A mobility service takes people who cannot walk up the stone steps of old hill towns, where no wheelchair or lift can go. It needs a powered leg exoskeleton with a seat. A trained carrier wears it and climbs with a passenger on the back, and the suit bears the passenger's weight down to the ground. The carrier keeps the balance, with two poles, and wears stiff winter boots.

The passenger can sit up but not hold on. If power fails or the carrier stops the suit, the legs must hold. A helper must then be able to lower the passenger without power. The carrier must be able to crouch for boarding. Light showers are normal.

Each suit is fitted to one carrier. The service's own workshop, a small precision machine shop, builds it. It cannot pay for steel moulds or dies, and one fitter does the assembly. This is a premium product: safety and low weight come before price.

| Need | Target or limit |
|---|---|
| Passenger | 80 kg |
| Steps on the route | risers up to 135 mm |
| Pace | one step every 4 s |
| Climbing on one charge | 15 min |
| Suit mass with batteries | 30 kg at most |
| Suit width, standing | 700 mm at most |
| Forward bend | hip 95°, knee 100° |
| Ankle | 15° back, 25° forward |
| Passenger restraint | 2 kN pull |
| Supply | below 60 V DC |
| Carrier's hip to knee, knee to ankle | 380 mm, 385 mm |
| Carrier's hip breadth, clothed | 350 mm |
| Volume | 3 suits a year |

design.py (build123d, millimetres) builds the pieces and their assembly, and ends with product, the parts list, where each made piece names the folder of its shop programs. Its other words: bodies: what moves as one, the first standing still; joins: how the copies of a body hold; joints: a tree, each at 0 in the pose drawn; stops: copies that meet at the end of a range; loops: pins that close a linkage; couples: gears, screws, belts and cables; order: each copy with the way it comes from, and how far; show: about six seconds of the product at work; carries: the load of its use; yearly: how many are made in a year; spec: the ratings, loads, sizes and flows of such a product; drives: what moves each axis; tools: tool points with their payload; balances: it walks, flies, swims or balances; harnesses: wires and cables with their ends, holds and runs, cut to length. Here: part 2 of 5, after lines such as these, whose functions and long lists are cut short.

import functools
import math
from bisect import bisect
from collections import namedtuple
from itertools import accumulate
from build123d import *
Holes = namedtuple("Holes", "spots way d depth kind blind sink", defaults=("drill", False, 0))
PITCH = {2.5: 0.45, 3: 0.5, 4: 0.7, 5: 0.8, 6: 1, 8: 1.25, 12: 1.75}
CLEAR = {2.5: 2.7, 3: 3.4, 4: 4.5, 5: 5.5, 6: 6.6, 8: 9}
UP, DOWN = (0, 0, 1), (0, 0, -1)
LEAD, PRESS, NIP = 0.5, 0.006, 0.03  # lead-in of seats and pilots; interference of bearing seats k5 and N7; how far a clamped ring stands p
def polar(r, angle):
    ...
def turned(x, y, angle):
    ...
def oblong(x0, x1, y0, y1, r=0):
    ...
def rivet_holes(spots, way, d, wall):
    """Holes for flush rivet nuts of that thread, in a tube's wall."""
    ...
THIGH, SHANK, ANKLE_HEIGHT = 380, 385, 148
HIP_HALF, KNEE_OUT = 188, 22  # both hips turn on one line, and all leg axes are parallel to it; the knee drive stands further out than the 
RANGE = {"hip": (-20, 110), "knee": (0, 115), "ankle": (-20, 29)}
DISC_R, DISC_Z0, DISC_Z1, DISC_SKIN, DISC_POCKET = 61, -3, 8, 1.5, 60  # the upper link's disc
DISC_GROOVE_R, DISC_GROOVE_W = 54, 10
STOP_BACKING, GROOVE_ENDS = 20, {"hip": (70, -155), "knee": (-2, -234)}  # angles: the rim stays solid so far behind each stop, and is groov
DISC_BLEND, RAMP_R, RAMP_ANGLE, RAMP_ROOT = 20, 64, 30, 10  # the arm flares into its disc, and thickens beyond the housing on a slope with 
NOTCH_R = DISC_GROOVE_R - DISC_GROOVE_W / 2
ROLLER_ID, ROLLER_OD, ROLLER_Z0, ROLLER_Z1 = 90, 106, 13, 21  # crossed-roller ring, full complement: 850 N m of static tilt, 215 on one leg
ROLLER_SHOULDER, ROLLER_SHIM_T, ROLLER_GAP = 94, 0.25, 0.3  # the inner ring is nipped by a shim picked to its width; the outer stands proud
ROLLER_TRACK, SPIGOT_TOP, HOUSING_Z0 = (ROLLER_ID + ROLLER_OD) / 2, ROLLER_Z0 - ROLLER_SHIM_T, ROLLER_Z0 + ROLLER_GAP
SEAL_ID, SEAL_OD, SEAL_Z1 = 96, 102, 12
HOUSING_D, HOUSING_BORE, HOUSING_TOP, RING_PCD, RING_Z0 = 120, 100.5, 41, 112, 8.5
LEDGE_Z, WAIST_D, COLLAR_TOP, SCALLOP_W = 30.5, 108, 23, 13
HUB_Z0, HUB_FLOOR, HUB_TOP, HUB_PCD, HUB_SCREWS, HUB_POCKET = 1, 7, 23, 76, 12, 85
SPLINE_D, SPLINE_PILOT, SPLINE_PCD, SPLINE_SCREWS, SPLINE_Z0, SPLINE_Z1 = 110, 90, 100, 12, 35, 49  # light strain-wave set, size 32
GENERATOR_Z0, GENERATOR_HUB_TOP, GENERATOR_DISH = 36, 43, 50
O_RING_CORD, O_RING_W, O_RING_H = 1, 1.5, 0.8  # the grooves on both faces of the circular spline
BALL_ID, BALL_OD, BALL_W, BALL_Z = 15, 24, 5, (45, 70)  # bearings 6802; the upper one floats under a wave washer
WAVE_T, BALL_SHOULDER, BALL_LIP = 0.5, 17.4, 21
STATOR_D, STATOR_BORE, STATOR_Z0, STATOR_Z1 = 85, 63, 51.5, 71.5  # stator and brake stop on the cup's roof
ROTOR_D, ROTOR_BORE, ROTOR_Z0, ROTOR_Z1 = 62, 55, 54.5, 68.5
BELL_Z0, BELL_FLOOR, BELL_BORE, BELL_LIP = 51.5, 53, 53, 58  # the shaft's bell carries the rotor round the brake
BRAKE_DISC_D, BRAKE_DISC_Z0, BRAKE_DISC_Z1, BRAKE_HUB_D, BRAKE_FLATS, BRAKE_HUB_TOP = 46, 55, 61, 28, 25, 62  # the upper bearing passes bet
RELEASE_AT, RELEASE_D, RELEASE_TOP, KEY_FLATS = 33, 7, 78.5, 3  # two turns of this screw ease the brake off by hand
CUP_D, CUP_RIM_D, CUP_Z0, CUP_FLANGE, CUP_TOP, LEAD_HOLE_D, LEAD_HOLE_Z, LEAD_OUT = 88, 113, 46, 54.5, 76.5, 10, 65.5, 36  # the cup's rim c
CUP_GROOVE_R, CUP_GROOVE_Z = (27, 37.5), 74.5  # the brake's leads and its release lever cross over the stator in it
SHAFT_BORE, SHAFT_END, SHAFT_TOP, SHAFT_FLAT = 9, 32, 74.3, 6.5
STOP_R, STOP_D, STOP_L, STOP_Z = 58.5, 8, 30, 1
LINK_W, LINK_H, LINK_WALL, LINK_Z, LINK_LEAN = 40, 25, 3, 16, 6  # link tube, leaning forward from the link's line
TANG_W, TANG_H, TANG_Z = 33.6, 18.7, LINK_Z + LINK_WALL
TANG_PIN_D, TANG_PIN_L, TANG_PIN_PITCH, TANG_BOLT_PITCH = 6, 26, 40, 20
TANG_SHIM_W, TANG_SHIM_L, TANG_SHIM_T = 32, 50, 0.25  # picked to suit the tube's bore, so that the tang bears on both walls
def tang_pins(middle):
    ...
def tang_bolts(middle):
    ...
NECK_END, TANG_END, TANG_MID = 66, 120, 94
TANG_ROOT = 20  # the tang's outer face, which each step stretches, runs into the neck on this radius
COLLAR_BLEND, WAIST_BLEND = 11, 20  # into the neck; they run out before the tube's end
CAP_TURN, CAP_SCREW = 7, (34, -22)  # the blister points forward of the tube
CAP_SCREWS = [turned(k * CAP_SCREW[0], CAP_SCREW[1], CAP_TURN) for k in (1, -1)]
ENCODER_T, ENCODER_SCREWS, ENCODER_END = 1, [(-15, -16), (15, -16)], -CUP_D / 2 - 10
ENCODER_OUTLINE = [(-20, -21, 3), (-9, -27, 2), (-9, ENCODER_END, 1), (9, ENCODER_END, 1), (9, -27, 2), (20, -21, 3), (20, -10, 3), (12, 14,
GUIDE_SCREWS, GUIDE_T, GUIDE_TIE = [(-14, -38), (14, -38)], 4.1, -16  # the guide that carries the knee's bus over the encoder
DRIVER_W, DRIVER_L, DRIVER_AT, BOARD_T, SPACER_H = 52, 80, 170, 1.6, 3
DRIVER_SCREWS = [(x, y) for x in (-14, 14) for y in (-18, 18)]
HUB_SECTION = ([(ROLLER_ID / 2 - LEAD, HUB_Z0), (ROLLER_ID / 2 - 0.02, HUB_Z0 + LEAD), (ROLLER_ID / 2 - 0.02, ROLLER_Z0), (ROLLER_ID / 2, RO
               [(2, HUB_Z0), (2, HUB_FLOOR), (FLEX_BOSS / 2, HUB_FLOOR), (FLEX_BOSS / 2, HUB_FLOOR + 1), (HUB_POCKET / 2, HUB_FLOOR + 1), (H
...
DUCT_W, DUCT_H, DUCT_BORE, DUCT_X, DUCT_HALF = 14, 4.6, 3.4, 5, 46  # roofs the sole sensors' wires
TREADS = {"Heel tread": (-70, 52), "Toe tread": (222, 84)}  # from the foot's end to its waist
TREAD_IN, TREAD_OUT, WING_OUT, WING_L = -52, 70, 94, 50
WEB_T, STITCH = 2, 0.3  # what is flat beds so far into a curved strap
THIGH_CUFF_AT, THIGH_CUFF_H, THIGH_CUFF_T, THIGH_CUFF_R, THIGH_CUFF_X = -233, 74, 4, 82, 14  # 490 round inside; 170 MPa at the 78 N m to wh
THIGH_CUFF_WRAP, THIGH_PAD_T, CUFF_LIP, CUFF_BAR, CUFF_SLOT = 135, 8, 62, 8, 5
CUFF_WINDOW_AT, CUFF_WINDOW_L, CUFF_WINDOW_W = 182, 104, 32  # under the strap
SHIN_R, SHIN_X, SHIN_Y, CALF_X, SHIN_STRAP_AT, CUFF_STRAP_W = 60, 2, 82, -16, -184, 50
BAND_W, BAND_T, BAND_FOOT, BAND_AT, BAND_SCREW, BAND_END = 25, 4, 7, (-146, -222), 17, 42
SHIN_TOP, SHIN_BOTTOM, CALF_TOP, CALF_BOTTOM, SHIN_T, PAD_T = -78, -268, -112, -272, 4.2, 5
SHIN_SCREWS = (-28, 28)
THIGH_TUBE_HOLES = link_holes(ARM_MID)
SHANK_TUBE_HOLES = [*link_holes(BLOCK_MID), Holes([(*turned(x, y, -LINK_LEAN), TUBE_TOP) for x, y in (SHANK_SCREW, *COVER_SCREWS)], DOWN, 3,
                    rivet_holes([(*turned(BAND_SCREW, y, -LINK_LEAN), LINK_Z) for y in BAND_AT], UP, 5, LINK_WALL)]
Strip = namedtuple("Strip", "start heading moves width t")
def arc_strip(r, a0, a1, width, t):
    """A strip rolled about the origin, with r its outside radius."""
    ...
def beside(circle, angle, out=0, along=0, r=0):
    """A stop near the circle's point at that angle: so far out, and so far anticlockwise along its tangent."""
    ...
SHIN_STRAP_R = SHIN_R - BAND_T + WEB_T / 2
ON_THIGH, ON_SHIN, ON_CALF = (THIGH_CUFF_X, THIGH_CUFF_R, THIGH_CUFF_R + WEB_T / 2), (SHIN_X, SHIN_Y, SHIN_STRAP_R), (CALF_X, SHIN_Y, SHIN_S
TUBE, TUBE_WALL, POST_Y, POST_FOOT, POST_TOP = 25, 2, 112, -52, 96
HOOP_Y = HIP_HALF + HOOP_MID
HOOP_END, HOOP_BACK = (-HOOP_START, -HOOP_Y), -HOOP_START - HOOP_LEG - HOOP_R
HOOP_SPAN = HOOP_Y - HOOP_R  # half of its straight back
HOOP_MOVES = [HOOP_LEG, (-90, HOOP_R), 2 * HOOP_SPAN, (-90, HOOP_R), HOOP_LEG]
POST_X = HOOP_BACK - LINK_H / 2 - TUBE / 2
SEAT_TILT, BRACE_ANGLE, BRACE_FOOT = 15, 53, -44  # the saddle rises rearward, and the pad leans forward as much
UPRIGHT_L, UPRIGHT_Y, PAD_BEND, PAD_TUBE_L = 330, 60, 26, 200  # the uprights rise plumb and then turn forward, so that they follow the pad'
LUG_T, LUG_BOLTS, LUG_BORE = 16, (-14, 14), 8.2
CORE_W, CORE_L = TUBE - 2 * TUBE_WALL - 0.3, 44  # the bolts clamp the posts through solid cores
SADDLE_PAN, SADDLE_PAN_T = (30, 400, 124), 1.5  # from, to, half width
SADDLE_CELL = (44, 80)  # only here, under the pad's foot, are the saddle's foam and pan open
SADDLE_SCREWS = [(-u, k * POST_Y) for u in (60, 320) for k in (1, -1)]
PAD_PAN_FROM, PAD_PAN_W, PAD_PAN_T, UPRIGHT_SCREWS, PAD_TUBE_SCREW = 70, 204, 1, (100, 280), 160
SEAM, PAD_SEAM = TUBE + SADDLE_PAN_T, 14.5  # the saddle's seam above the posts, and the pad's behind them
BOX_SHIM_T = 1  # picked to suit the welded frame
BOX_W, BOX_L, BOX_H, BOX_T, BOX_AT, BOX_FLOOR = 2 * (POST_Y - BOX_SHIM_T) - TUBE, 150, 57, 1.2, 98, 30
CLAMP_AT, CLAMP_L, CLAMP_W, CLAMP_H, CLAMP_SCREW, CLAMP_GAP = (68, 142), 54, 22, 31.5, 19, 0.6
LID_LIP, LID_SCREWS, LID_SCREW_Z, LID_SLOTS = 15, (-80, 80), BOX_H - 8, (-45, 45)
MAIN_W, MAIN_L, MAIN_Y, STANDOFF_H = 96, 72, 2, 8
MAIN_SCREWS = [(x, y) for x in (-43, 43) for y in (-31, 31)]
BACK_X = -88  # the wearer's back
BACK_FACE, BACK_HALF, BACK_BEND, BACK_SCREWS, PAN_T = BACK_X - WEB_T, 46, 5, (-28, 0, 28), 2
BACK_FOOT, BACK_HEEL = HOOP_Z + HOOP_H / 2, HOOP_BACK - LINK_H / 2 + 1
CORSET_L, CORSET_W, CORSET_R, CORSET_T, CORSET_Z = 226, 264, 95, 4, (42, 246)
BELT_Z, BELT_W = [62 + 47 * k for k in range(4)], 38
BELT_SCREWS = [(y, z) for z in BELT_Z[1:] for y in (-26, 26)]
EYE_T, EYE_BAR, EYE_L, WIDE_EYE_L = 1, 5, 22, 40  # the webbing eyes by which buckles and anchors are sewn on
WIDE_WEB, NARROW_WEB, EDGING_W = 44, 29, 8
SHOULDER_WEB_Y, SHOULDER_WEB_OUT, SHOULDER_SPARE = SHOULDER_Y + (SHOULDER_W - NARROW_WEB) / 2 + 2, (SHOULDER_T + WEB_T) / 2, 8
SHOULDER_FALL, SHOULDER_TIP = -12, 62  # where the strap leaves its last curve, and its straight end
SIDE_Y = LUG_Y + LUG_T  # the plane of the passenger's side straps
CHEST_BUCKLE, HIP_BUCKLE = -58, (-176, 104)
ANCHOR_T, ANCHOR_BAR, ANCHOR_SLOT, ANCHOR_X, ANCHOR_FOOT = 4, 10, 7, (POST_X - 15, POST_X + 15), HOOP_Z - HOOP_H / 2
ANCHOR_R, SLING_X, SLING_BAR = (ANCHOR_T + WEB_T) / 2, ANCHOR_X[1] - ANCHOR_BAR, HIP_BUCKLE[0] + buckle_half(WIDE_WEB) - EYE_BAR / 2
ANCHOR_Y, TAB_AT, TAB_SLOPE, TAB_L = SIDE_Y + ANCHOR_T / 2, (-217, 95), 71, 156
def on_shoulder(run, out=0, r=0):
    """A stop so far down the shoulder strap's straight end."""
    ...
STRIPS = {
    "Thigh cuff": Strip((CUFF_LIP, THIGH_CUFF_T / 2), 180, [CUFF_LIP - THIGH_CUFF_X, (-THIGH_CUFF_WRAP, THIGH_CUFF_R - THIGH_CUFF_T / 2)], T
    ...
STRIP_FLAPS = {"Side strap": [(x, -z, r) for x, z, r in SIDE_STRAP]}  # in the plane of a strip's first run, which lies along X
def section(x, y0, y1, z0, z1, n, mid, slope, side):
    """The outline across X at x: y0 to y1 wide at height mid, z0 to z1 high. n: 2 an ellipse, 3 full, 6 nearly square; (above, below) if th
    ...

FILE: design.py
def rounded(s, depth, how):
    """Rows that close the end s over depth: a "dome", a barrel about "y" or "z" (which narrows at its tip, for draft), or "flat" with an edge of that radius."""
    x, y0, y1, z0, z1, n, mid = s
    y, out = (y0 + y1) / 2, []
    for f in (0.12, 0.2, 0.3, 0.4, 0.5, 0.6, 0.7, 0.8, 0.87, 0.93, 0.97, 0.99, 1):
        fy, fz = {"dome": (f, f), "y": (1, f), "z": (f, 1 - (1 - f) ** 4 * 1.3), "flat": (1, 1)}[how]
        edge = abs(depth) * (1 - f) * (how == "flat")
        out.append((x + depth * (1 - math.sqrt(1 - f * f)), y + (y0 - y) * fy + edge, y + (y1 - y) * fy - edge, mid + (z0 - mid) * fz + edge, mid + (z1 - mid) * fz - edge, n, mid))
    return out


def even(rows):
    """Rows at even steps, on curves that pass through the given ones and never overshoot them: a loft through uneven sections bulges."""
    flat = [(*r[:5], *(r[5] if isinstance(r[5], tuple) else (r[5], r[5])), r[6]) for r in rows]
    steps = [math.hypot(b[0] - a[0], max(abs(v - u) for u, v in zip(a[1:5], b[1:5]))) for a, b in zip(flat, flat[1:])]
    rates = [[(v - u) / h for u, v in zip(a, b)] for a, b, h in zip(flat, flat[1:], steps)]
    slopes = [rates[0], *([2 * p * q / (p + q) if p * q > 0 else 0 for p, q in zip(a, b)] for a, b in zip(rates, rates[1:])), rates[-1]]
    out, count = [], 48
    for i in range(count):
        s, k = i * sum(steps) / (count - 1), 0
        while k < len(steps) - 1 and s > steps[k]:
            s, k = s - steps[k], k + 1
        t, h = s / steps[k], steps[k]
        r = [(1 + 2 * t) * (1 - t) ** 2 * a + t * (1 - t) ** 2 * h * p + t * t * (3 - 2 * t) * b + t * t * (t - 1) * h * q for a, b, p, q in zip(flat[k], flat[k + 1], slopes[k], slopes[k + 1])]
        out.append((*r[:5], (r[5], r[6]), r[7]))
    return out


def laid(rows, wall, start, end, past):
    rows = [(*r[:5], r[5] if len(r) > 5 else 2.5, r[6] if len(r) > 6 else (r[3] + r[4]) / 2) for r in rows]
    if wall:
        slope = lambda k, i: (rows[min(k + 1, len(rows) - 1)][i] - rows[max(k - 1, 0)][i]) / (rows[min(k + 1, len(rows) - 1)][0] - rows[max(k - 1, 0)][0])
        rows = [(r[0], *(r[i] + wall * math.hypot(1, slope(k, i)) * (1 if i % 2 else -1) for i in range(1, 5)), *r[5:]) for k, r in enumerate(rows)]
    for way, how in ((1, start), (-1, end)):
        first, rest = (rows[0], rows[1:]) if way > 0 else (rows[-1], rows[-2::-1])
        first = (first[0] + way * (wall if how else -past * bool(wall)), *first[1:])
        rows = ((rounded(first, way * max(how[0] - wall, 1), how[1]) if how else [first]) + rest)[::way]
    return even(rows)


def body(rows, wall=0.0, start=None, end=None, side=0, past=1.0, draft=1.5, at=Plane.XY):
    """A smooth solid along X through rows (x, y0, y1, z0, z1, n, mid); n and mid may be left off; mid = z0 (a flat bottom) is for solid bodies with square or dome ends only.
    start, end: (depth, "dome", "y", "z" or "flat") closes that end inside the first or last x, round or with an edge radius, and the next row lies further in than depth; None cuts it square and leaves it open.
    With wall: the room inside, which runs past an open end. side: 1 or -1 gives only what lies above or below mid; a room then reaches 1 past it, so that a half shell is the one less the other. at: where X, Y and Z lie."""
    rows = [(*r[:6], r[6] - side * bool(wall)) for r in laid(rows, wall, start, end, past)]
    near = [(rows[max(k - 1, 0)], rows[min(k + 1, len(rows) - 1)]) for k in range(len(rows))]
    steep = [min(math.hypot(1, max(abs(b[1] - a[1]), abs(b[2] - a[2])) / (b[0] - a[0])), 4) for a, b in near]
    return Solid.make_loft([at * section(*r, math.tan(math.radians(draft)) * s, side) for r, s in zip(rows, steep)])


def corners(points):
    """A closed outline through (x, y, radius) as (start, middle, end) of each corner's arc; a sharp corner has one point."""
    out = []
    for a, b, c in zip(points[-1:] + points[:-1], points, points[1:] + points[:1]):
        tip, r = Vector(*b[:2]), b[2]
        u, v = (Vector(*a[:2]) - tip).normalized(), (Vector(*c[:2]) - tip).normalized()
        half = math.radians(u.get_angle(v)) / 2
        out.append((tip + u * (r / math.tan(half)), tip + (u + v).normalized() * (r / math.sin(half) - r), tip + v * (r / math.tan(half))) if r else (tip,))
    return out


def outline(points):
    """The face inside (x, y, radius) corners."""
    if sum(a[0] * b[1] - b[0] * a[1] for a, b in zip(points, points[1:] + points[:1])) < 0:
        points = points[::-1]
    arcs = corners(points)
    edges = [Edge.make_three_point_arc(*a) for a in arcs if len(a) == 3]
    edges += [Edge.make_line(a[-1], b[0]) for a, b in zip(arcs, arcs[1:] + arcs[:1]) if (a[-1] - b[0]).length > 1e-6]
    return Face(Wire(edges))


def walk(strip, aside=0):
    """The lines (two points) and arcs (three points) of a strip, so far to the left of its middle."""
    at, heading, out = Vector(*strip.start), strip.heading, []
    for move in strip.moves:
        if isinstance(move, tuple):
            angle, r = move[0], math.copysign(move[1], move[0])
            centre = at + Vector(*polar(r, heading + 90))
            out.append([centre + Vector(*polar(r - aside, heading - 90 + angle * k / 2)) for k in range(3)])
            heading += angle
            at = centre + Vector(*polar(r, heading - 90))
        else:
            ends = at, at + Vector(*polar(move, heading))
            out.append([p + Vector(*polar(aside, heading + 90)) for p in ends])
            at = ends[1]
    return out


def strip_face(strip):
    left, right = walk(strip, strip.t / 2), walk(strip, -strip.t / 2)
    runs = [*left, [left[-1][-1], right[-1][-1]], *right, [right[0][0], left[0][0]]]
    return Face(Wire([Edge.make_line(*p) if len(p) == 2 else Edge.make_three_point_arc(*p) for p in runs]))


def slab(shape, z0, z1, mode=Mode.ADD, plane=Plane.XY):
    """Extrudes an outline or a face from z0 to z1 above the plane."""
    face = outline(shape) if isinstance(shape, list) else shape
    extrude(plane.offset(z0) * face, z1 - z0, dir=plane.z_dir, mode=mode)


def drum(d, z0, z1, mode=Mode.ADD, at=(0, 0)):
    with Locations((*at, (z0 + z1) / 2)):
        Cylinder(d / 2, z1 - z0, mode=mode)


def spin(outside, inside, mode=Mode.ADD):
    """Revolves a half section about Z."""
    revolve(Face(Wire.make_polygon([(r, 0, z) for r, z in outside + inside[::-1]])), Axis.Z, mode=mode)


def seat(d, mouth, floor):
    """A round seat with its lead-in."""
    spin([(d / 2 + LEAD, mouth), (d / 2, mouth + math.copysign(LEAD, floor - mouth)), (d / 2, floor)], [(0, mouth), (0, floor)], Mode.SUBTRACT)


def core_hole(h):
    """Diameter and depth that are drilled before a tap or reamer."""
    if h.kind == "tap":
        return round(h.d - PITCH[h.d], 2), h.depth + (2 * PITCH[h.d] if h.blind else 0)
    return (h.d - 0.2, h.depth + h.blind) if h.kind == "ream" else (h.d, h.depth)


def drill(sets):
    cutters = []
    for h in sets:
        core, deep = core_hole(h)
        wall = [(h.sink / 2, 0), (h.d / 2, (h.sink - h.d) / 2)] if h.sink else [(h.d / 2, 0)]
        wall += [(h.d / 2, h.depth)] + ([(core / 2, h.depth), (core / 2, deep)] if deep > h.depth else [])
        cutter = Solid.revolve(Face(Wire.make_polygon([(r, 0, z) for r, z in [(0, 0), *wall, (0, deep)]])), 360, Axis.Z)
        cutters += [Plane(spot, z_dir=h.way) * cutter for spot in h.spots]
    add(cutters, mode=Mode.SUBTRACT)


def top_edges(part):
    return part.edges().group_by(Axis.Z)[-1]


def meeting(sketch, r):
    """The corners in which an arm meets a disc of radius r."""
    return [v for v in sketch.vertices() if abs(math.hypot(v.X, v.Y) - r) < 1e-3 and abs(v.Y) > 1e-3]


def other_hand(part):
    return mirror(part, Plane.YZ)


def turned_piece(section, holes=()):
    with BuildPart() as piece:
        spin(*section)
        if holes:
            drill(holes)
    return piece.part


def ring_section(bore, d, z0, z1, edge=0):
    if not edge:
        return [(d / 2, z0), (d / 2, z1)], [(bore / 2, z0), (bore / 2, z1)]
    return tuple([(r + k * edge, z0), (r, z0 + edge), (r, z1 - edge), (r + k * edge, z1)] for r, k in ((d / 2, -1), (bore / 2, 1)))


def window_in(strip, spot, length, width, r):
    """Cuts a window through the straight or the arc of the strip on which the spot lies."""
    edges = [Edge.make_line(*run) if len(run) == 2 else Edge.make_three_point_arc(*run) for run in walk(strip)]
    edge = min(edges, key=lambda e: e.distance_to(spot[:2]))
    if edge.geom_type == GeomType.LINE:
        plane = Plane(spot, x_dir=edge.tangent_at(0), z_dir=edge.tangent_at(0).cross(Vector(UP)))
        slab(oblong(-length / 2, length / 2, -width / 2, width / 2, r), -strip.t, strip.t, Mode.SUBTRACT, plane)
    else:
        middle, half = math.degrees(math.atan2(spot[1] - edge.arc_center.Y, spot[0] - edge.arc_center.X)), math.degrees(length / 2 / edge.radius)
        slab(Pos(edge.arc_center) * strip_face(arc_strip(edge.radius + strip.t, middle - half, middle + half, 0, 2 * strip.t)), spot[2] - width / 2, spot[2] + width / 2, Mode.SUBTRACT)


def strip_piece(name):
    with BuildPart() as piece:
        extrude(strip_face(STRIPS[name]), STRIPS[name].width / 2, both=True)
        if name in STRIP_FLAPS:
            slab(STRIP_FLAPS[name], -STRIPS[name].t / 2, STRIPS[name].t / 2, plane=Plane.XZ.offset(-STRIPS[name].start[1]))
        for window in STRIP_WINDOWS.get(name, ()):
            window_in(STRIPS[name], *window)
        if name in STRIP_HOLES:
            drill(STRIP_HOLES[name])
    return piece.part


def flat_piece(name):
    flat = FLATS[name]
    with BuildPart() as piece:
        slab(flat.outline, -flat.t / 2, flat.t / 2)
        for window in flat.windows:
            slab(window, -flat.t, flat.t, Mode.SUBTRACT)
        for x, y, d in flat.holes:
            drum(d, -flat.t, flat.t, Mode.SUBTRACT, (x, y))
    return piece.part


def tread(end, waist):
    """A sole block of three lugs, with a wing that carries the side frame."""
    way, gaps = math.copysign(1, waist - end), [end + (waist - end) * k / 3 for k in (1, 2)]

    def notch(x, y, depth):
        return [(x + way * dx, y + depth * deep, 2) for dx, deep in ((-6, 0), (-3, 1), (3, 1), (6, 0))]
    edge = [(end, TREAD_IN, 30), *notch(gaps[0], TREAD_IN, 16), *notch(gaps[1], TREAD_IN, 16), (waist, TREAD_IN, 30), (waist, TREAD_OUT, 16), *notch(gaps[1], TREAD_OUT, -16)[::-1],
            (end + way * (WING_L + 8), TREAD_OUT, 4), (end + way * WING_L, WING_OUT, 4), (end, WING_OUT, 4)]
    return Flat(edge, TREAD_T, [oblong(x - 16, x + 16, -29, 47, 6) for x in gaps], [(x, STRUT_Z - FOOT_MID, 12) for x in SOLE_BOLTS if abs(x - end) < WING_L])


# Pieces that stay flat, drawn about their middle plane.
Flat = namedtuple("Flat", "outline t windows holes", defaults=((), ()))
ANCHOR_H, ANCHOR_BASE, ANCHOR_PEG, TIE_ASIDE = 14, 3, 4, EYE_BAR / 2 + EYE_T + WEB_T / 2
TIE_END = on_shoulder(SHOULDER_TIP - 4, 11)
TIE_TOP = Vector(TIE_END[0], TIE_ASIDE + 4 * STITCH - SHOULDER_WEB_Y - (NARROW_WEB + WEB_T) / 2, TIE_END[1])
TIE_ON_BEND = -107  # where the tie is anchored, round the hoop's bend
TIE_FOOT = Vector(HOOP_BACK + HOOP_R, -HOOP_SPAN, HOOP_Z + HOOP_H / 2 + ANCHOR_H) + Vector(polar(HOOP_R, TIE_ON_BEND))
TIE_RUN, TIE_RISE = math.hypot(TIE_TOP.X - TIE_FOOT.X, TIE_TOP.Y - TIE_FOOT.Y), TIE_TOP.Z - TIE_FOOT.Z
BUSH_D, BUSH_L, BUSH_FLANGE = 9, 1.5, 20  # the flange squeezes the yoke's webbing by a quarter
ANCHOR_ROOT = [(POST_X - 20, BACK_FOOT, 20), (POST_X - 20, HOOP_Z + 10, 20), (POST_X - 10, ANCHOR_FOOT, 5), (POST_X + 10, ANCHOR_FOOT, 5), (POST_X + 10, BACK_FOOT + 2, 2)]  # clear of the box's clamp and the lug's weld
ANCHOR_HOLES = [(POST_X, HOOP_Z + z, LUG_BORE) for z in LUG_BOLTS]


def on_tab(along, across, r):
    """A corner of the belt anchor, from the edge on which the tab pulls."""
    x, y = turned(along, across, TAB_SLOPE)
    return TAB_AT[0] + x, TAB_AT[1] + y, r


FLATS = {
    "Foot plate": Flat(PLATE_OUTLINE, FOOT_PLATE_T, PLATE_WINDOWS,
                       [*[(x, STRUT_Z - FOOT_MID, CLEAR[6]) for x in SOLE_BOLTS], *[(x, y, 6) for x, y in BINDING_BOLTS]]),
    **{name: tread(*ends) for name, ends in TREADS.items()},
    "Tang shim": Flat(oblong(-TANG_SHIM_W / 2, TANG_SHIM_W / 2, -TANG_SHIM_L / 2, TANG_SHIM_L / 2, 2), TANG_SHIM_T, holes=[(0, s, d) for spots, d in ((tang_pins(0), TANG_PIN_D + 0.5), (tang_bolts(0), CLEAR[8])) for s in spots]),
    "Bearing shim": Flat(oblong(-ROLLER_SHOULDER / 2, ROLLER_SHOULDER / 2, -ROLLER_SHOULDER / 2, ROLLER_SHOULDER / 2, ROLLER_SHOULDER / 2), ROLLER_SHIM_T, holes=[(0, 0, ROLLER_ID + 0.2)]),
    "Hip pad": Flat(oblong(-HIP_PAD_D / 2, HIP_PAD_D / 2, -HIP_PAD_D / 2, HIP_PAD_D / 2, HIP_PAD_D / 2), HIP_PAD_T),
    "Box shim": Flat(oblong(-TUBE / 2 + 1, TUBE / 2 - 1, -CLAMP_W / 2, CLAMP_W / 2, 2), BOX_SHIM_T),
    "Saddle pan": Flat(oblong(-SADDLE_PAN[1], -SADDLE_PAN[0], -SADDLE_PAN[2], SADDLE_PAN[2], 10), SADDLE_PAN_T,
                       [oblong(-SADDLE_CELL[1], -SADDLE_CELL[0], TUBE / 2 - POST_Y, POST_Y - TUBE / 2, 10)], [(x, y, CLEAR[4]) for x, y in SADDLE_SCREWS]),
    "Saddle skirt": Flat([(-SADDLE_PAN[0], SEAM, 0), (-SADDLE_PAN[0], SEAM + 40, 3), (-16, SEAM + 40, 3), (-16, -2, 3), (-95, -5, 100), (-160, -19, 20), (-222, -11, 0), (-222, SEAM, 0)], WEB_T),
    "Buckle anchor": Flat([*ANCHOR_ROOT, (ANCHOR_X[1], BACK_FOOT + 10, 5), *[(x, HIP_BUCKLE[1] + 31, 5) for x in ANCHOR_X[::-1]]], ANCHOR_T,
                          [oblong(SLING_X - ANCHOR_SLOT, SLING_X, HIP_BUCKLE[1] - WIDE_WEB / 2 - 1, HIP_BUCKLE[1] + WIDE_WEB / 2 + 1, 1)], ANCHOR_HOLES),
    "Belt anchor": Flat([*ANCHOR_ROOT, on_tab(-14, -28, 4), on_tab(ANCHOR_BAR, -28, 5), on_tab(ANCHOR_BAR, 28, 5), on_tab(-14, 28, 10)], ANCHOR_T,
                        [[on_tab(*corner) for corner in oblong(-ANCHOR_SLOT, 0, -BELT_W / 2 - 1, BELT_W / 2 + 1, 1)]], ANCHOR_HOLES),
    "Chest belt pad": Flat([(10, -38, 20), (22, 45, 20), (-156, 35, 8), (-80, -42, 20)], PAD_T),
    "Shoulder tie": Flat([(-17, 0, 0), (17, 0, 0), (TIE_RUN, TIE_RISE - 17, 0), (TIE_RUN, TIE_RISE + 17, 0)], WEB_T),
    "Strap tail": Flat(oblong(-20, 150, -CUFF_STRAP_W / 2, CUFF_STRAP_W / 2, 3), WEB_T),
    "Chest strap": Flat(oblong(-75, 75, -BELT_W / 2, BELT_W / 2, 3), WEB_T),
}


# ---------------------------------------------------------------- drive
def arc_slot(r, first, last, width):
    with BuildSketch() as slot:
        SlotArc(Edge.make_three_point_arc(*[polar(r, a) for a in (first, (first + last) / 2, last)]), width)
    return slot.face()


def make_drive_housing():
    with BuildPart() as housing:
        for d, top, blend in ((HOUSING_D, COLLAR_TOP, COLLAR_BLEND), (WAIST_D, HOUSING_TOP, WAIST_BLEND)):
            with BuildSketch(Plane.XY.offset(HOUSING_Z0)) as plan:
                Circle(d / 2)
                add(outline(oblong(-TANG_W / 2, TANG_W / 2, -TANG_END, 0, 3)))
                fillet(meeting(plan, d / 2), blend)
            extrude(amount=top - HOUSING_Z0)
        slab(oblong(-TANG_W, TANG_W, -TANG_END, -NECK_END), HOUSING_Z0, TANG_Z, Mode.SUBTRACT)  # the tube stops on this shoulder
        face, root = TANG_Z + TANG_H, TANG_ROOT - NECK_END
        slab([(-TANG_END, face, 0), (root, face, TANG_ROOT), (root, face + 2 * TANG_ROOT, 0), (-TANG_END, face + 2 * TANG_ROOT, 0)], -TANG_W, TANG_W, Mode.SUBTRACT, Plane.YZ)
        for angle in range(-30, 211, 360 // SPLINE_SCREWS):  # scallops between the screws' bosses
            slab(arc_slot(WAIST_D / 2 + 1, angle - 2.5, angle + 2.5, SCALLOP_W), LEDGE_Z + 2, HOUSING_TOP, Mode.SUBTRACT)
        seat(SPLINE_PILOT, HOUSING_TOP - O_RING_H, HOUSING_Z0)
        drum(SPLINE_PILOT + 2 * O_RING_W, HOUSING_TOP - O_RING_H, HOUSING_TOP, Mode.SUBTRACT)
        drum(HOUSING_BORE, HOUSING_Z0, LEDGE_Z, Mode.SUBTRACT)
        seat(ROLLER_OD, HOUSING_Z0, ROLLER_Z1 - NIP)
        drill(HOUSING_HOLES + COLLAR_HOLES)
    return housing.part


def make_output_hub():
    return turned_piece(HUB_SECTION, HUB_HOLES)


def make_bearing_ring():
    return turned_piece(RING_SECTION, RING_HOLES)


def make_motor_plate():
    return turned_piece(PLATE_SECTION, PLATE_HOLES)


def make_motor_cup():
    with BuildPart() as cup:
        spin(*CUP_SECTION)
        spin(*ring_section(2 * CUP_GROOVE_R[0], 2 * CUP_GROOVE_R[1], STATOR_Z1, CUP_GROOVE_Z), Mode.SUBTRACT)
        drill(CUP_HOLES)
    return cup.part


def brake_hub(play=0):
    """Round with two flats, on which the brake's discs slide."""
    with BuildSketch() as hub:
        Circle(BRAKE_HUB_D / 2 + play)
        Rectangle(2 * BRAKE_HUB_D, BRAKE_FLATS + 2 * play, mode=Mode.INTERSECT)
    return hub.face()

def make_rotor_shaft():
    with BuildPart() as shaft:
        spin(*SHAFT_SECTION)
        spin(*ring_section(BALL_SHOULDER, BELL_BORE, BELL_FLOOR, ROTOR_Z1), Mode.SUBTRACT)
        slab(brake_hub(), BELL_FLOOR, BRAKE_HUB_TOP)
        drum(SHAFT_BORE, SHAFT_END, SHAFT_TOP, Mode.SUBTRACT)
        slab(oblong(-BALL_ID, BALL_ID, SHAFT_FLAT, BALL_ID), SHAFT_END, GENERATOR_HUB_TOP, Mode.SUBTRACT)  # the flat drives the wave generator
    return shaft.part


def make_sensor_rod():
    return turned_piece(ROD_SECTION)


def make_bus_guide():
    """Roofs the knee's encoder board, and has a bridge to which the bus is tied."""
    top = CUP_TOP + GUIDE_T
    with BuildPart() as guide:
        slab([(-19, -43, 4), (19, -43, 4), (24, -12, 20), (16, 19, 12), (-16, 19, 12), (-24, -12, 20)], CUP_TOP, top)
        fillet(top_edges(guide), 1.5)
        slab([(x + math.copysign(0.5, x), y + math.copysign(0.5, y), r) for x, y, r in ENCODER_OUTLINE], CUP_TOP, top - 1.5, Mode.SUBTRACT)
        for k in (1, -1):
            slab(oblong(k * 2.5, k * 4.5, GUIDE_TIE - 2, GUIDE_TIE + 2), CUP_TOP, top, Mode.SUBTRACT)
        drill([Holes([(x, y, top) for x, y in GUIDE_SCREWS], DOWN, CLEAR[3], GUIDE_T)])
    return guide.part


def bare_board(edge, t, screws, d, sockets=()):
    with BuildPart() as board:
        slab(edge, 0, t)
        pegs = [Vector(x, y, t) + Vector(*turned(along, 4.32, angle)) for x, y, angle, columns in sockets for along in (2.15, 3 * columns - 5.15)]  # Micro-Fit 43045
        drill([Holes([(x, y, t) for x, y in screws], DOWN, d, t), Holes(pegs, DOWN, 3, t)])
    return board.part


DRIVER_OUTLINE = oblong(-DRIVER_W / 2, DRIVER_W / 2, -DRIVER_L / 2, DRIVER_L / 2, 2)
MAIN_OUTLINE = oblong(-MAIN_W / 2, MAIN_W / 2, -MAIN_L / 2, MAIN_L / 2, 2)
# Sockets at the boards' edges: pin 1, turn, columns.
SOCKET_DEPTH = 8.9
DRIVER_SOCKETS = {"J1": (-21.4, DRIVER_L / 2 - SOCKET_DEPTH, 0, 4), "J2": (-5.7, SOCKET_DEPTH - DRIVER_L / 2, 180, 4)}
MAIN_SOCKETS = {"J3": (-24.5, SOCKET_DEPTH - MAIN_L / 2, 180, 4), "J4": (33.5, SOCKET_DEPTH - MAIN_L / 2, 180, 4)}


def make_encoder_board():
    return bare_board(ENCODER_OUTLINE, ENCODER_T, ENCODER_SCREWS, 2.7)


def make_driver_board():
    return bare_board(DRIVER_OUTLINE, BOARD_T, DRIVER_SCREWS, 3.2, DRIVER_SOCKETS.values())


def make_main_board():
    return bare_board(MAIN_OUTLINE, BOARD_T, MAIN_SCREWS, 3.2, MAIN_SOCKETS.values())


# ---------------------------------------------------------------- links
def output_disc(arm, low, high, ends):
    """A link's disc and arm, with the notch in which the stop pin runs from one angle to the other."""
    with BuildSketch() as plan:
        Circle(DISC_R)
        add(outline(arm))
        fillet(meeting(plan, DISC_R), DISC_BLEND)
    spare = math.degrees(math.asin(STOP_D / 2 / STOP_R))
    with BuildSketch() as notch:
        add(outline([(0, 0, 0), *[(*polar(2 * DISC_R, low - spare + (high - low + 2 * spare) * k / 3), 0) for k in range(4)]]))
        Circle(NOTCH_R, mode=Mode.SUBTRACT)
        fillet(meeting(notch, NOTCH_R), 3.2)
    slab(plan.sketch, DISC_Z0, DISC_Z0 + TANG_H)
    run, rise = polar(TANG_H, RAMP_ANGLE)
    revolve(Plane.XZ * outline([(0, DISC_Z1, 0), (RAMP_R, DISC_Z1, RAMP_ROOT), (RAMP_R + run, DISC_Z1 + rise, 0), (0, DISC_Z1 + rise, 0)]), Axis.Z, mode=Mode.SUBTRACT)
    slab(notch.sketch, DISC_Z0 + DISC_SKIN, DISC_Z1, Mode.SUBTRACT)  # closed toward the wearer
    for groove in ((high + STOP_BACKING, ends[0]), (ends[1], low - STOP_BACKING)):  # they lighten the rim on both sides of the notch
        slab(arc_slot(DISC_GROOVE_R, *groove, DISC_GROOVE_W), DISC_Z0 + DISC_SKIN, DISC_Z1, Mode.SUBTRACT)
    spin([(SEAL_ID / 2, DISC_Z1), (SEAL_ID / 2, SPIGOT_TOP - LEAD), (SEAL_ID / 2 - LEAD, SPIGOT_TOP)], [(0, DISC_Z1), (0, SPIGOT_TOP)])
    seat(ROLLER_ID, SPIGOT_TOP, HUB_Z0)
    drum(DISC_POCKET, DISC_Z0 + DISC_SKIN, HUB_Z0, Mode.SUBTRACT)


@functools.cache
def make_hip_plate_right():
    half, end = HOOP_H / 2 - LINK_WALL - 0.2, -HOOP_START - HOOP_TANG
    arm = [(0, 0, 0), (0, 54, 0), (-45, HOOP_Z + half, 40), (end, HOOP_Z + half, 3), (end, HOOP_Z - half, 3), (-HOOP_START - HIP_RELIEF, HOOP_Z - half, 20), *HIP_GUSSET]
    with BuildPart() as plate:
        output_disc(arm, *(LINK_LEAN - 90 + a for a in RANGE["hip"]), GROOVE_ENDS["hip"])
        drum(HIP_POCKET_D, ARM_FLOOR, DISC_Z0 + TANG_H, Mode.SUBTRACT, HIP_POCKET_AT)
        drill(HIP_HOLES)
    return plate.part


def make_hip_plate_left():
    return other_hand(make_hip_plate_right())


def tang_corners(end, root, drop):
    """Corners of a tang that points up the link tube, from the axis that lies drop below the link's origin."""
    spots = [(root + 4, TANG_W / 2, 20), (end, TANG_W / 2, 3), (end, -TANG_W / 2, 3), (root + 4, -TANG_W / 2, 12)]
    return [(on_link(s, across)[0], on_link(s, across)[1] + drop, r) for s, across, r in spots]


@functools.cache
def make_knee_arm_right():
    arm = [(0, 0, 0), (56, 15, 0), *tang_corners(ARM_TANG, THIGH_END, THIGH), (1, 55, 0)]
    with BuildPart() as knee:
        output_disc(arm, *(LINK_LEAN - 90 - a for a in RANGE["knee"][::-1]), GROOVE_ENDS["knee"])
        slab(ARM_POCKET, ARM_FLOOR, DISC_Z0 + TANG_H, Mode.SUBTRACT)
        drill(ARM_HOLES)
    return knee.part


def make_knee_arm_left():
    return other_hand(make_knee_arm_right())


def link_tube(end, holes):
    with BuildPart() as tube:
        with BuildSketch(Plane.XZ.offset(NECK_END)):
            with Locations((0, LINK_Z + LINK_H / 2)):
                Rectangle(LINK_W, LINK_H)
                Rectangle(LINK_W - 2 * LINK_WALL, LINK_H - 2 * LINK_WALL, mode=Mode.SUBTRACT)
        extrude(amount=end - NECK_END)
        drill(holes)
    return tube.part


def make_thigh_tube():
    return link_tube(THIGH_END, THIGH_TUBE_HOLES)


def make_shank_tube_right():
    return link_tube(SHANK_END, SHANK_TUBE_HOLES)


def make_shank_tube_left():
    return other_hand(make_shank_tube_right())


def make_ankle_block():
    tang = tang_corners(BLOCK_TANG, SHANK_END, SHANK)
    with BuildPart() as block:
        slab([(-32, -21, 21), (13, -21, 21), (55, 48, 20), (55, 78, 20), *tang], -BLOCK_T / 2, BLOCK_T / 2)
        beyond_tube_end = [(on_link(s, across)[0], on_link(s, across)[1] + SHANK, 0) for s, across, _ in oblong(BLOCK_TANG - 5, SHANK_END, -40, 40)]
        slab(beyond_tube_end, TANG_H / 2, BLOCK_T / 2, Mode.SUBTRACT)
        slab(beyond_tube_end, -BLOCK_T / 2, -TANG_H / 2, Mode.SUBTRACT)
        drum(AXLE_BEARING_D - 4, -BLOCK_T, BLOCK_T, Mode.SUBTRACT)
        slab(BLOCK_WINDOW, -BLOCK_T, BLOCK_T, Mode.SUBTRACT)
        for k in (1, -1):
            seat(AXLE_SEAT, k * BLOCK_T / 2, k * AXLE_SHOULDER)
        drill(BLOCK_HOLES)
    return block.part


def make_ankle_axle():
    with BuildPart() as axle:
        spin(*AXLE_SECTION)
        for k in (1, -1):  # spanner flats
            slab(oblong(-15, 15, k * AXLE_FLATS / 2, k * 15), -4, 0, Mode.SUBTRACT)
    return axle.part


SLEEVE_SECTION, SHIM_SECTION = (ring_section(AXLE_D + 0.2, 20, 0, length) for length in (SLEEVE_L, SHIM_T))


def make_ankle_sleeve():
    return turned_piece(SLEEVE_SECTION)


def make_ankle_shim():
    return turned_piece(SHIM_SECTION)


def make_rail_bracket():
    with BuildPart() as bracket:
        slab(BRACKET_OUTLINE, -SPINE_T / 2, SPINE_T / 2)
        slab(BRACKET_BOSS, -BRACKET_T / 2, BRACKET_T / 2)
        drill(BRACKET_HOLES)
    return bracket.part


def clevis(length):
    with BuildPart() as fork:
        slab(oblong(-length / 2, length / 2, 0, CLEVIS_BASE), -CARRIAGE_W / 2, CARRIAGE_W / 2)
        slab([(-EAR_R, 0, 0), (EAR_R, 0, 0), (EAR_R, CLEVIS_PIN + EAR_R, EAR_R), (-EAR_R, CLEVIS_PIN + EAR_R, EAR_R)], -CARRIAGE_W / 2, CARRIAGE_W / 2)
        slab(oblong(-CLEVIS_L, CLEVIS_L, CLEVIS_BASE, 2 * CLEVIS_PIN), -CLEVIS_GAP / 2, CLEVIS_GAP / 2, Mode.SUBTRACT)
        drill(CLEVIS_HOLES)
    return fork.part


def make_strut_clevis():
    return clevis(CLEVIS_L)


def make_slider_clevis():
    return clevis(SLIDER_L)


def make_sole_duct():
    """A cross, so that it suits either foot; the load cells stand proud of it."""
    def bar(width, height, slope):
        return [(-width / 2, 0, 0), (width / 2, 0, 0), (width / 2 - slope, height, 1), (slope - width / 2, height, 1)]
    with BuildPart() as duct:
        for shape, mode in ((bar(DUCT_W, DUCT_H, 2), Mode.ADD), (bar(DUCT_W / 2 - 1, DUCT_BORE, 0), Mode.SUBTRACT)):
            slab(shape, SENSOR_X[0] + SENSOR_D / 2 + 0.5, SENSOR_X[1] - SENSOR_D / 2 - 0.5, mode, Plane.YZ)
            slab([(x + DUCT_X, z, r) for x, z, r in shape], -DUCT_HALF, DUCT_HALF, mode, Plane.XZ)
            drum(2 * shape[1][0] + 14, 0, shape[2][1], mode, (DUCT_X, 0))
    return duct.part


def make_strut_pin():
    return turned_piece(PIN_SECTION)


@functools.cache
def make_foot_frame_right():
    with BuildPart() as frame:
        with BuildSketch(Plane.XY.offset(FRAME_Z0)) as plan:
            Circle(FRAME_R)
            add(outline(FRAME_OUTLINE))
            fillet(meeting(plan, FRAME_R), 8)
        extrude(amount=FRAME_Z1 - FRAME_Z0)
        slab([(-90, 70, 0), (-90, -115, 0), (165, -115, 0), (210, -60, 0), (210, 70, 0)], FRAME_Z0, FRAME_WEB, Mode.SUBTRACT)  # full width only at heel and toe
        with BuildSketch() as crown:
            Circle(FRAME_R - FRAME_RIM)
            Circle(FRAME_HUB_R, mode=Mode.SUBTRACT)
            add(outline(FRAME_CROWN), mode=Mode.INTERSECT)
            fillet(meeting(crown, FRAME_R - FRAME_RIM) + meeting(crown, FRAME_HUB_R), 6.5)
        for pocket in (*FRAME_POCKETS, crown.sketch):
            slab(pocket, FRAME_Z0, FRAME_Z1 - FRAME_FLOOR, Mode.SUBTRACT)
        drill(FRAME_HOLES)
    return frame.part


def make_foot_frame_left():
    return other_hand(make_foot_frame_right())


# ---------------------------------------------------------------- shells
def limb(rows, wall):
    """A link's faceted body; with a wall, the room inside it, open toward the leg and at the lower end."""
    sections = []
    for k, (y, x0, x1, z0, z1) in enumerate(rows):
        x0, x1, z0, z1, ease = x0 + wall, x1 - wall, z0 - wall, z1 - wall, 0.6 * wall
        shape = [(x0, z0, 0), (x1, z0, 0), (x1, z1 - 18 + ease, 9 - wall), (x1 - 17 + ease, z1, 16 - wall), (x0 + 12 - ease, z1, 14 - wall), (x0, z1 - 12 + ease, 14 - wall)]
        sections.append(Plane.XZ.offset(-y + wall * (k in (0, len(rows) - 1))) * outline(shape).outer_wire())
    return Solid.make_loft(sections)


def drive_cap(wall, slope):
    """Barrel, cap and the elliptical blister, which sinks toward its tip by slope."""
    with BuildPart() as blister:
        with BuildSketch(Plane.XY.offset(-wall)):
            with Locations((0, -BLISTER_AT)):
                Ellipse(BLISTER_L / 2 - wall, BLISTER_W / 2 - wall, rotation=90)
        extrude(amount=-32)
        fillet(top_edges(blister), 6 - wall)
    with BuildPart() as cap:
        steps = [(0, BARREL_Z0 - wall, 0), (BARREL_R - wall, BARREL_Z0 - wall, 0), (BARREL_R - wall, BARREL_Z1 - wall, 4 - wall), (CAP_R - wall, BARREL_Z1 - wall, 0), (CAP_R - wall, CAP_Z - wall, 7 - wall), (0, CAP_Z - wall, 0)]
        revolve(Plane.YZ * outline(steps), Axis.Z)
        add(Pos(0, 0, BLISTER_Z) * Rot(0, 0, LINK_LEAN + CAP_TURN) * Rot(slope, 0, 0) * blister.part)
    return cap.part


def screw_well(at, floor, top, thick):
    """A boss that stands on floor, with a recessed M3 screw in it."""
    drum(9.6, floor, top, at=at)
    drum(6.4, floor + thick, top + 20, Mode.SUBTRACT, at)
    drum(CLEAR[3], floor, top, Mode.SUBTRACT, at)


WELL_T, SHELL_SKEW = 3.5, 38  # the thigh shell lies diagonally in the printer
TUNNEL = Pos(*THIGH_SCREW) * Rot(0, 0, -16)  # the bus leaves the thigh toward the knee axis
TUNNEL_EYE = (0, -34, KNEE_OUT + LOOM_Z)


@functools.cache
def make_thigh_shell_right():
    with BuildPart() as ramp:
        slab([(-45, 80, 0), (14, 80, 0), (14, 99, 6), (-45, KNEE_OUT + CAP_Z + 4, 0)], -11, 11, plane=Plane.YZ)
        fillet([e for e in ramp.edges() if abs(e.center().X) > 10 and e.center().Z > 85 and e.center().Y > -44], 4)
    with BuildPart() as duct:
        slab([(-46, 70, 0), (-7, 70, 0), (-7, 101, 0), (-46, KNEE_OUT + CAP_Z + 1, 0)], -8, 8, plane=Plane.YZ)
        slab(oblong(-9, 9, TUNNEL_EYE[1] - 2, TUNNEL_EYE[1] + 2), TUNNEL_EYE[2] - 5, 120, Mode.SUBTRACT)  # a rib whose eye grips the bus
        with Locations(TUNNEL_EYE):
            Cylinder(LOOM_D / 2, 6, rotation=(90, 0, 0))
            Box(0.7 * LOOM_D, 6, 6, align=(Align.CENTER, Align.CENTER, Align.MAX))  # the bus snaps in through this slit, so the shell comes off by itself
    with BuildPart() as shell:
        add([limb(THIGH_ROWS, 0), drive_cap(0, 1), TUNNEL * ramp.part])
        for room in (limb(THIGH_ROWS, WALL), drive_cap(WALL, 1), TUNNEL * duct.part):
            add(room, mode=Mode.SUBTRACT)
        drum(HOUSING_D + 2, 0, BARREL_Z0, Mode.SUBTRACT)
        drum(KEY_HOLE_D, CUP_TOP, CAP_Z, Mode.SUBTRACT, on_link(-RELEASE_AT))
        drum(2 * DISC_R + 5, 0, 130, Mode.SUBTRACT, (0, -THIGH))
        drum(FLARE_D, 0, TANG_Z + TANG_H, Mode.SUBTRACT, (0, -THIGH))
        slab(oblong(GROMMET_AT[1] - 3.7, GROMMET_AT[1] + 3.7, 0, GROMMET_AT[2]), -50, -25, Mode.SUBTRACT, Plane.YZ)  # the shell slips over the hip cable
        slab(oblong(-50, -25, GROMMET_AT[1], 0), 0, BARREL_Z0, Mode.SUBTRACT)
        with Locations(Plane(GROMMET_AT, z_dir=GROMMET_WAY)):
            Cylinder(GROMMET_D / 2, 12, mode=Mode.SUBTRACT)
        for spot in CAP_SCREWS:
            screw_well(turned(*spot, LINK_LEAN), CUP_TOP, CAP_Z - 1, WELL_T + 0.5)
        drum(DIMPLE_D, CAP_Z - DIMPLE_H, CAP_Z, Mode.SUBTRACT, on_link(-RELEASE_AT))
        screw_well(THIGH_SCREW, TANG_Z + TANG_H, 98, WELL_T)
    with BuildPart() as skewed:
        add(shell.part, rotation=(0, 0, SHELL_SKEW))
    return skewed.part


def make_thigh_shell_left():
    return other_hand(make_thigh_shell_right())


@functools.cache
def make_shank_shell_right():
    with BuildPart() as shell:
        add([limb(SHANK_ROWS, 0), drive_cap(0, 5)])
        for room in (limb(SHANK_ROWS, WALL), drive_cap(WALL, 5)):
            add(room, mode=Mode.SUBTRACT)
        drum(HOUSING_D + 2, 0, BARREL_Z0, Mode.SUBTRACT)
        drum(KEY_HOLE_D, CUP_TOP, CAP_Z, Mode.SUBTRACT, on_link(-RELEASE_AT))
        slab([(0, 0, 0), *[(*polar(90, a), 0) for a in (62, 110, 160, 203)]], LOOM_Z - 5, LOOM_Z + 3.4, Mode.SUBTRACT)  # the bus sweeps through this gap
        slab(oblong(-223, -214, 0, 51, 4), -25, -5, Mode.SUBTRACT, Plane.YZ)  # way out for the sole lead
        for spot in CAP_SCREWS:
            screw_well(turned(*spot, LINK_LEAN), CUP_TOP, CAP_Z - 1, WELL_T + 0.5)
        screw_well(SHANK_SCREW, LINK_Z + LINK_H, 62.5, WELL_T + 1.6)
    return shell.part


def make_shank_shell_left():
    return other_hand(make_shank_shell_right())


TAB_T = 3.3


@functools.cache
def make_shank_cover_right():
    """Covers the ankle block and carries the lamp; its tab lies under the shank shell."""
    def crown(wall):
        return [(-50 + wall, COVER_Z0 - wall, 0), (60 - wall, COVER_Z0 - wall, 0), (60 - wall, 52 - wall / 2, 6), (34, COVER_Z1 - wall, 12), (-36 + wall / 2, COVER_Z1 - wall, 8), (-50 + wall, 54 - wall / 2, 6)]
    room = [(-48, -228.5, 10), (-48, -304, 8), (-31, -351, 0), (58, -351, 0), (58, -268, 0), (-15.3, -268, 0), (-20.2, -228.5, 6)]
    with BuildPart() as hollow:
        slab(room, 0, COVER_Z1)
        slab(crown(WALL), 200, 360, Mode.INTERSECT, Plane.XZ)
        for bevel in COVER_BEVELS:
            split(bisect_by=bevel.offset(-WALL), keep=Keep.BOTTOM)
    with BuildPart() as cover:
        slab(COVER_OUTLINE, COVER_Z0, COVER_Z1)
        fillet(top_edges(cover), 3)
        slab(crown(0), 200, 360, Mode.INTERSECT, Plane.XZ)
        for bevel in COVER_BEVELS:
            split(bisect_by=bevel, keep=Keep.BOTTOM)
        add(hollow.part, mode=Mode.SUBTRACT)
        slab(oblong(-5, 53, -270, -260), 0, 52, Mode.SUBTRACT)
        drum(2 * BARREL_R + 1, 0, 80, Mode.SUBTRACT, (0, -SHANK))
        slab(oblong(11, 41, -272, -247, 3), LINK_Z + LINK_H, LINK_Z + LINK_H + TAB_T)
        slab(oblong(14, 36, -272, -267), LINK_Z + LINK_H + 1, COVER_Z1 - 2)
        with Locations(LAMP_AT):
            Box(10, LAMP_L - 3.6, LAMP_W - 3.6, mode=Mode.SUBTRACT)
        drill([Holes([(x, y, LINK_Z + LINK_H) for x, y in COVER_SCREWS], UP, CLEAR[3], TAB_T)])
    return cover.part


def make_shank_cover_left():
    return other_hand(make_shank_cover_right())


@functools.cache
def make_ankle_disc_right():
    face = BLOCK_Z + BLOCK_T / 2
    with BuildPart() as disc:
        for wall, mode in ((0, Mode.ADD), (WALL, Mode.SUBTRACT)):
            dish = [(0, ANKLE_DISC_Z0, 0), (BARREL_R - wall, ANKLE_DISC_Z0, 0), (BARREL_R - wall, ANKLE_DISC_Z1 - 20, 20), (BARREL_R - 7 - wall, ANKLE_DISC_Z1 - wall, 8 - wall), (0, ANKLE_DISC_Z1 - wall, 0)]
            revolve(Plane.YZ * outline(dish), Axis.Z, mode=mode)
        slab([(-22, 10, 0), (36, 10, 0), (66, 62, 0), (3, 75, 0)], 0, face, Mode.SUBTRACT)  # the ankle block's neck
        slab([(8, 53, 0), (36, 41, 0), (36, 72, 4), (8, 72, 4)], face, face + TAB_T)
        with BuildSketch(Plane.XY.offset(ANKLE_DISC_Z1)):
            with PolarLocations(SLOT_R, 3, start_angle=30):
                SlotOverall(SLOT_L, SLOT_W)
        extrude(amount=-WALL, mode=Mode.SUBTRACT)
        drill([Holes([(x, y, face) for x, y in DISC_SCREWS], UP, CLEAR[3], TAB_T)])
    return disc.part


def make_ankle_disc_left():
    return other_hand(make_ankle_disc_right())


GUARD_HALF, GUARD_INSIDE, GUARD_SEAT = 20, 17.5, SPINE_T / 2 + 2


@functools.cache
def make_rail_guard_right():
    with BuildPart() as cheek:
        slab(GUARD_CHEEK, GUARD_INSIDE, GUARD_HALF + 9)
        slab([(30, GUARD_INSIDE, 0), (73, GUARD_INSIDE, 0), (73, GUARD_HALF - 1, 0), (62, GUARD_HALF + 9, 6), (30, GUARD_HALF + 9, 0)], -70, 0, Mode.INTERSECT, Plane.XZ)
    with BuildPart() as guard:
        slab(GUARD_OUTLINE, -GUARD_HALF, GUARD_HALF)
        fillet([e for e in guard.edges() if abs(e.center().Z) > GUARD_HALF - 1 and e.center().X > 47], 4)
        slab(oblong(30, LUG_X + 0.4, 0, MAST_TOP + 0.3), -SPINE_T / 2 - 0.3, SPINE_T / 2, Mode.SUBTRACT)
        slab(oblong(LUG_LOW - 1, MAST_TOP - 14, -GUARD_INSIDE, GUARD_INSIDE, 3), 30, 100, Mode.SUBTRACT, Plane.YZ)
        slab(oblong(30, 60.5, 0, 220), BRACKET_T / 2, GUARD_HALF, Mode.SUBTRACT)
        add(cheek.part)
        drum(2 * BARREL_R + 1, -30, 50, Mode.SUBTRACT)
        slab(oblong(30, 53, BRACKET_BOLTS[0][1] - 7, BRACKET_BOLTS[1][1] + 7, 6), -30, 0, Mode.SUBTRACT)
        drum(CLEAR[3], 0, GUARD_HALF, Mode.SUBTRACT, GUARD_SCREW)
        drum(6.4, GUARD_SEAT, GUARD_HALF, Mode.SUBTRACT, GUARD_SCREW)
    return guard.part


def make_rail_guard_left():
    return other_hand(make_rail_guard_right())


def foot_cover(edge, room, screw):
    with BuildPart() as cover:
        slab(edge, FRAME_Z0, FRAME_Z1 + 4)
        fillet(top_edges(cover), 2.5)
        slab(room, FRAME_Z0, FRAME_Z1, Mode.SUBTRACT)
        drum(2 * BARREL_R + 3, 0, 50, Mode.SUBTRACT)
        drum(CLEAR[3], FRAME_Z1, 50, Mode.SUBTRACT, screw)
        drum(6.4, FRAME_Z1 + 2, 50, Mode.SUBTRACT, screw)
    return cover.part


@functools.cache
def make_heel_cover_right():
    edge = [(-77, SOLE + 0.5, 5), (-19, SOLE + 0.5, 5), (-15, -105, 20), (8, -56, 3), (-18, -52, 3), (-35, -90, 3), (-48, -86, 3), (-38, -40, 3), (-54, -22, 3), (-71, -26, 5), (-77, -80, 100)]
    return foot_cover(edge, [(-50, 7, 0), (-66.5, -40, 0), (-68.6, -140, 0), (-23.2, -140, 0), (-18.6, -106, 0), (20, -106, 0), (20, 7, 0)], HEEL_SCREW)


def make_heel_cover_left():
    return other_hand(make_heel_cover_right())


@functools.cache
def make_toe_cover_right():
    edge = [(120, -66, 3), (126, -54, 3), (176, -79, 8), (186, -99, 5), (228, -98, 5), (231, -114, 15), (226, SOLE + 0.5, 5), (172, SOLE + 0.5, 6), (161, -110, 10), (163, -97, 6)]
    return foot_cover(edge, [(100, -48, 0), (169, -80.6, 0), (169, -60, 0), (222.4, -60, 0), (222.4, -140, 0), (100, -140, 0)], TOE_SCREW)


def make_toe_cover_left():
    return other_hand(make_toe_cover_right())


# ---------------------------------------------------------------- cuffs
CUFF_BOLTS = [(on_link(s)[0], on_link(s)[1] - THIGH_CUFF_AT) for s in tang_bolts(ARM_MID)]
CUFF_HOLE_X, CUFF_HOLE_Z = sum(x for x, _ in CUFF_BOLTS) / 2, (CUFF_BOLTS[0][1] - CUFF_BOLTS[1][1]) / 2
STRIP_HOLES = {
    "Thigh cuff": [Holes([(CUFF_HOLE_X, 0, k * CUFF_HOLE_Z) for k in (1, -1)], (0, 1, 0), 8.5, THIGH_CUFF_T)],  # wide enough for either leg
    "Corset": [Holes([(BACK_X, y, z - sum(CORSET_Z) / 2) for y, z in BELT_SCREWS], (1, 0, 0), 14, CORSET_T)],  # the belts' screws lie sunk in these
    "Corset belt": [Holes([(BACK_FACE, y, 0) for y, _ in BELT_SCREWS[:2]], (1, 0, 0), CLEAR[4], WEB_T)],
    "Yoke": [Holes([(BACK_FACE, k * UPRIGHT_Y, 0) for k in (1, -1)], (1, 0, 0), BUSH_D, WEB_T)],
    "Pad pan": [Holes([(-TUBE / 2, s, k * UPRIGHT_Y) for s in UPRIGHT_SCREWS for k in (1, -1)], (-1, 0, 0), CLEAR[4], PAD_PAN_T),
                Holes([(x, UPRIGHT_L + y, k * UPRIGHT_Y) for x, y in [turned(-TUBE / 2, PAD_TUBE_SCREW, -PAD_BEND)] for k in (1, -1)], (*polar(-1, -PAD_BEND), 0), CLEAR[4], PAD_PAN_T)],
    "Box lid": [Holes([(k * BOX_L / 2, LID_SCREW_Z, x) for x in LID_SCREWS], (k, 0, 0), CLEAR[3], BOX_T) for k in (1, -1)],
}

# Windows in strips: a point on the strip's middle, length along it, width across it, corner radius.
STRIP_WINDOWS = {
    "Thigh cuff": [((CUFF_LIP - CUFF_BAR - CUFF_SLOT / 2, THIGH_CUFF_T / 2, 0), CUFF_SLOT, CUFF_STRAP_W + 5, 2),
                   (beside(ON_THIGH, CUFF_WINDOW_AT, -(WEB_T + THIGH_CUFF_T) / 2), CUFF_WINDOW_L, CUFF_WINDOW_W, 0)],
    "Thigh pad": [((CUFF_HOLE_X, THIGH_CUFF_T + THIGH_PAD_T / 2, 0), 21, 41, 4)],  # the cuff's screws lie sunk in it
    "Box lid": [((45, BOX_H + BOX_T / 2, x), 40, 10, 4) for x in LID_SLOTS],
}
BAND_HOLES = [Holes([(BAND_SCREW, 0, 0)], (0, 1, 0), CLEAR[5], BAND_FOOT),
              *[Holes([(SHIN_X + polar(SHIN_R, a)[0], SHIN_Y + polar(SHIN_R, a)[1], 0)], (*polar(-1, a), 0), CLEAR[3], BAND_T + 1) for a in SHIN_SCREWS]]


def make_shin_band():
    """Thickens from the shin to its foot on the tube: 115 MPa at the 78 N m of a lifted leg."""
    with BuildPart() as band:
        with BuildSketch():
            with Locations((SHIN_X, SHIN_Y)):
                Circle(SHIN_R)
            add(outline([(SHIN_X, SHIN_Y, 0), *[beside(ON_SHIN, a, SHIN_R) for a in (-30, 0, BAND_END)]]), mode=Mode.INTERSECT)
            add(outline([(3, 0, 0), (34, 0, 0), (34, 17.5, 12), beside(ON_SHIN, -30, SHIN_R - SHIN_STRAP_R), (SHIN_X, SHIN_Y, 0), (27.5, 40, 0), (27.5, BAND_FOOT, 4.2), (11, BAND_FOOT, 0), (3, 3, 0)]))
            with Locations((SHIN_X, SHIN_Y)):
                Circle(SHIN_R - BAND_T, mode=Mode.SUBTRACT)
        extrude(amount=BAND_W / 2, both=True)
        drill(BAND_HOLES)
    return band.part


def leg_plate(height, half, thick, flare):
    """A curved plate about Z that faces +X, flared at its top."""
    r = SHIN_R - BAND_T
    with BuildPart() as plate:
        wall = [(r - thick, -height / 2, 0), (r, -height / 2, 0), (r, height / 2 - 14, 20), (r + flare, height / 2, 0), (r + flare - thick, height / 2, 0), (r - thick, height / 2 - 14, 20)] if flare else oblong(r - thick, r, -height / 2, height / 2)
        revolve(Plane.YZ * outline(wall), Axis.Z)
        slab(oblong(-half, half, 0.5 - height / 2, height / 2 - 0.5, 22), 10, 100, Mode.INTERSECT, Plane.YZ)
    return plate.part


SHIN_MID, CALF_MID = (SHIN_TOP + SHIN_BOTTOM) / 2, (CALF_TOP + CALF_BOTTOM) / 2


def make_shin_shell():
    with BuildPart() as shin:
        add(leg_plate(SHIN_TOP - SHIN_BOTTOM, 46, SHIN_T, 6))
        drill([Holes([(*polar(SHIN_R - BAND_T, a), y - SHIN_MID) for y in BAND_AT], (*polar(-1, a), 0), 4, 6) for a in SHIN_SCREWS])  # for M3 inserts
    return shin.part


def make_calf_plate():
    r, top = SHIN_R - BAND_T, SHIN_STRAP_AT - CUFF_STRAP_W / 2 - 1 - CALF_MID
    with BuildPart() as calf:
        add(leg_plate(CALF_TOP - CALF_BOTTOM, 38, 2.5, 0))
        revolve(Rot(0, 0, -22) * (Plane.XZ * outline([(r - 1, top - 12, 0), (r + 8, top - 12, 5), (r + 8, top, 3), (r - 1, top, 0)])), Axis.Z, 44)  # the strap rests on this ridge
    return calf.part


# ---------------------------------------------------------------- pelvis and carrier
HOOP_HOLES = [*[Holes([(-HOOP_START - s, k * (HOOP_Y + LINK_H / 2), 0) for s in spots], (0, -k, 0), d, depth)
                for k in (1, -1) for spots, d, depth in ((tang_bolts(HOOP_TANG_MID), CLEAR[8], LINK_WALL), (tang_pins(HOOP_TANG_MID), TANG_PIN_D, LINK_H))],
              Holes([(TIE_FOOT.X, k * TIE_FOOT.Y, HOOP_H / 2) for k in (1, -1)], DOWN, ANCHOR_PEG, LINK_WALL),
              rivet_holes([(HOOP_BACK, y, HOOP_H / 2) for y in BACK_SCREWS], DOWN, 5, LINK_WALL)]
LUG_HOLES = [Holes([(POST_X, -SIDE_Y, z) for z in LUG_BOLTS], (0, 1, 0), LUG_BORE, LUG_T)]
CORE_HOLES = [Holes([(x, 0, CORE_W) for x in LUG_BOLTS], DOWN, 8.5, CORE_W)]
STAY_L = BACK_FACE - PAN_T - POST_X - polar(TUBE, SEAT_TILT)[1] - TUBE / 2
STAY_HOLES = [Holes([(0, 0, 0)], (-1, 0, 0), 6, 18, "tap", True)]


def make_pelvic_hoop():
    with BuildPart() as hoop:
        for wall, mode in ((0, Mode.ADD), (LINK_WALL, Mode.SUBTRACT)):
            extrude(strip_face(Strip(HOOP_END, 180, HOOP_MOVES, 0, LINK_H - 2 * wall)), HOOP_H / 2 - wall, both=True, mode=mode)
        drill(HOOP_HOLES)
    return hoop.part
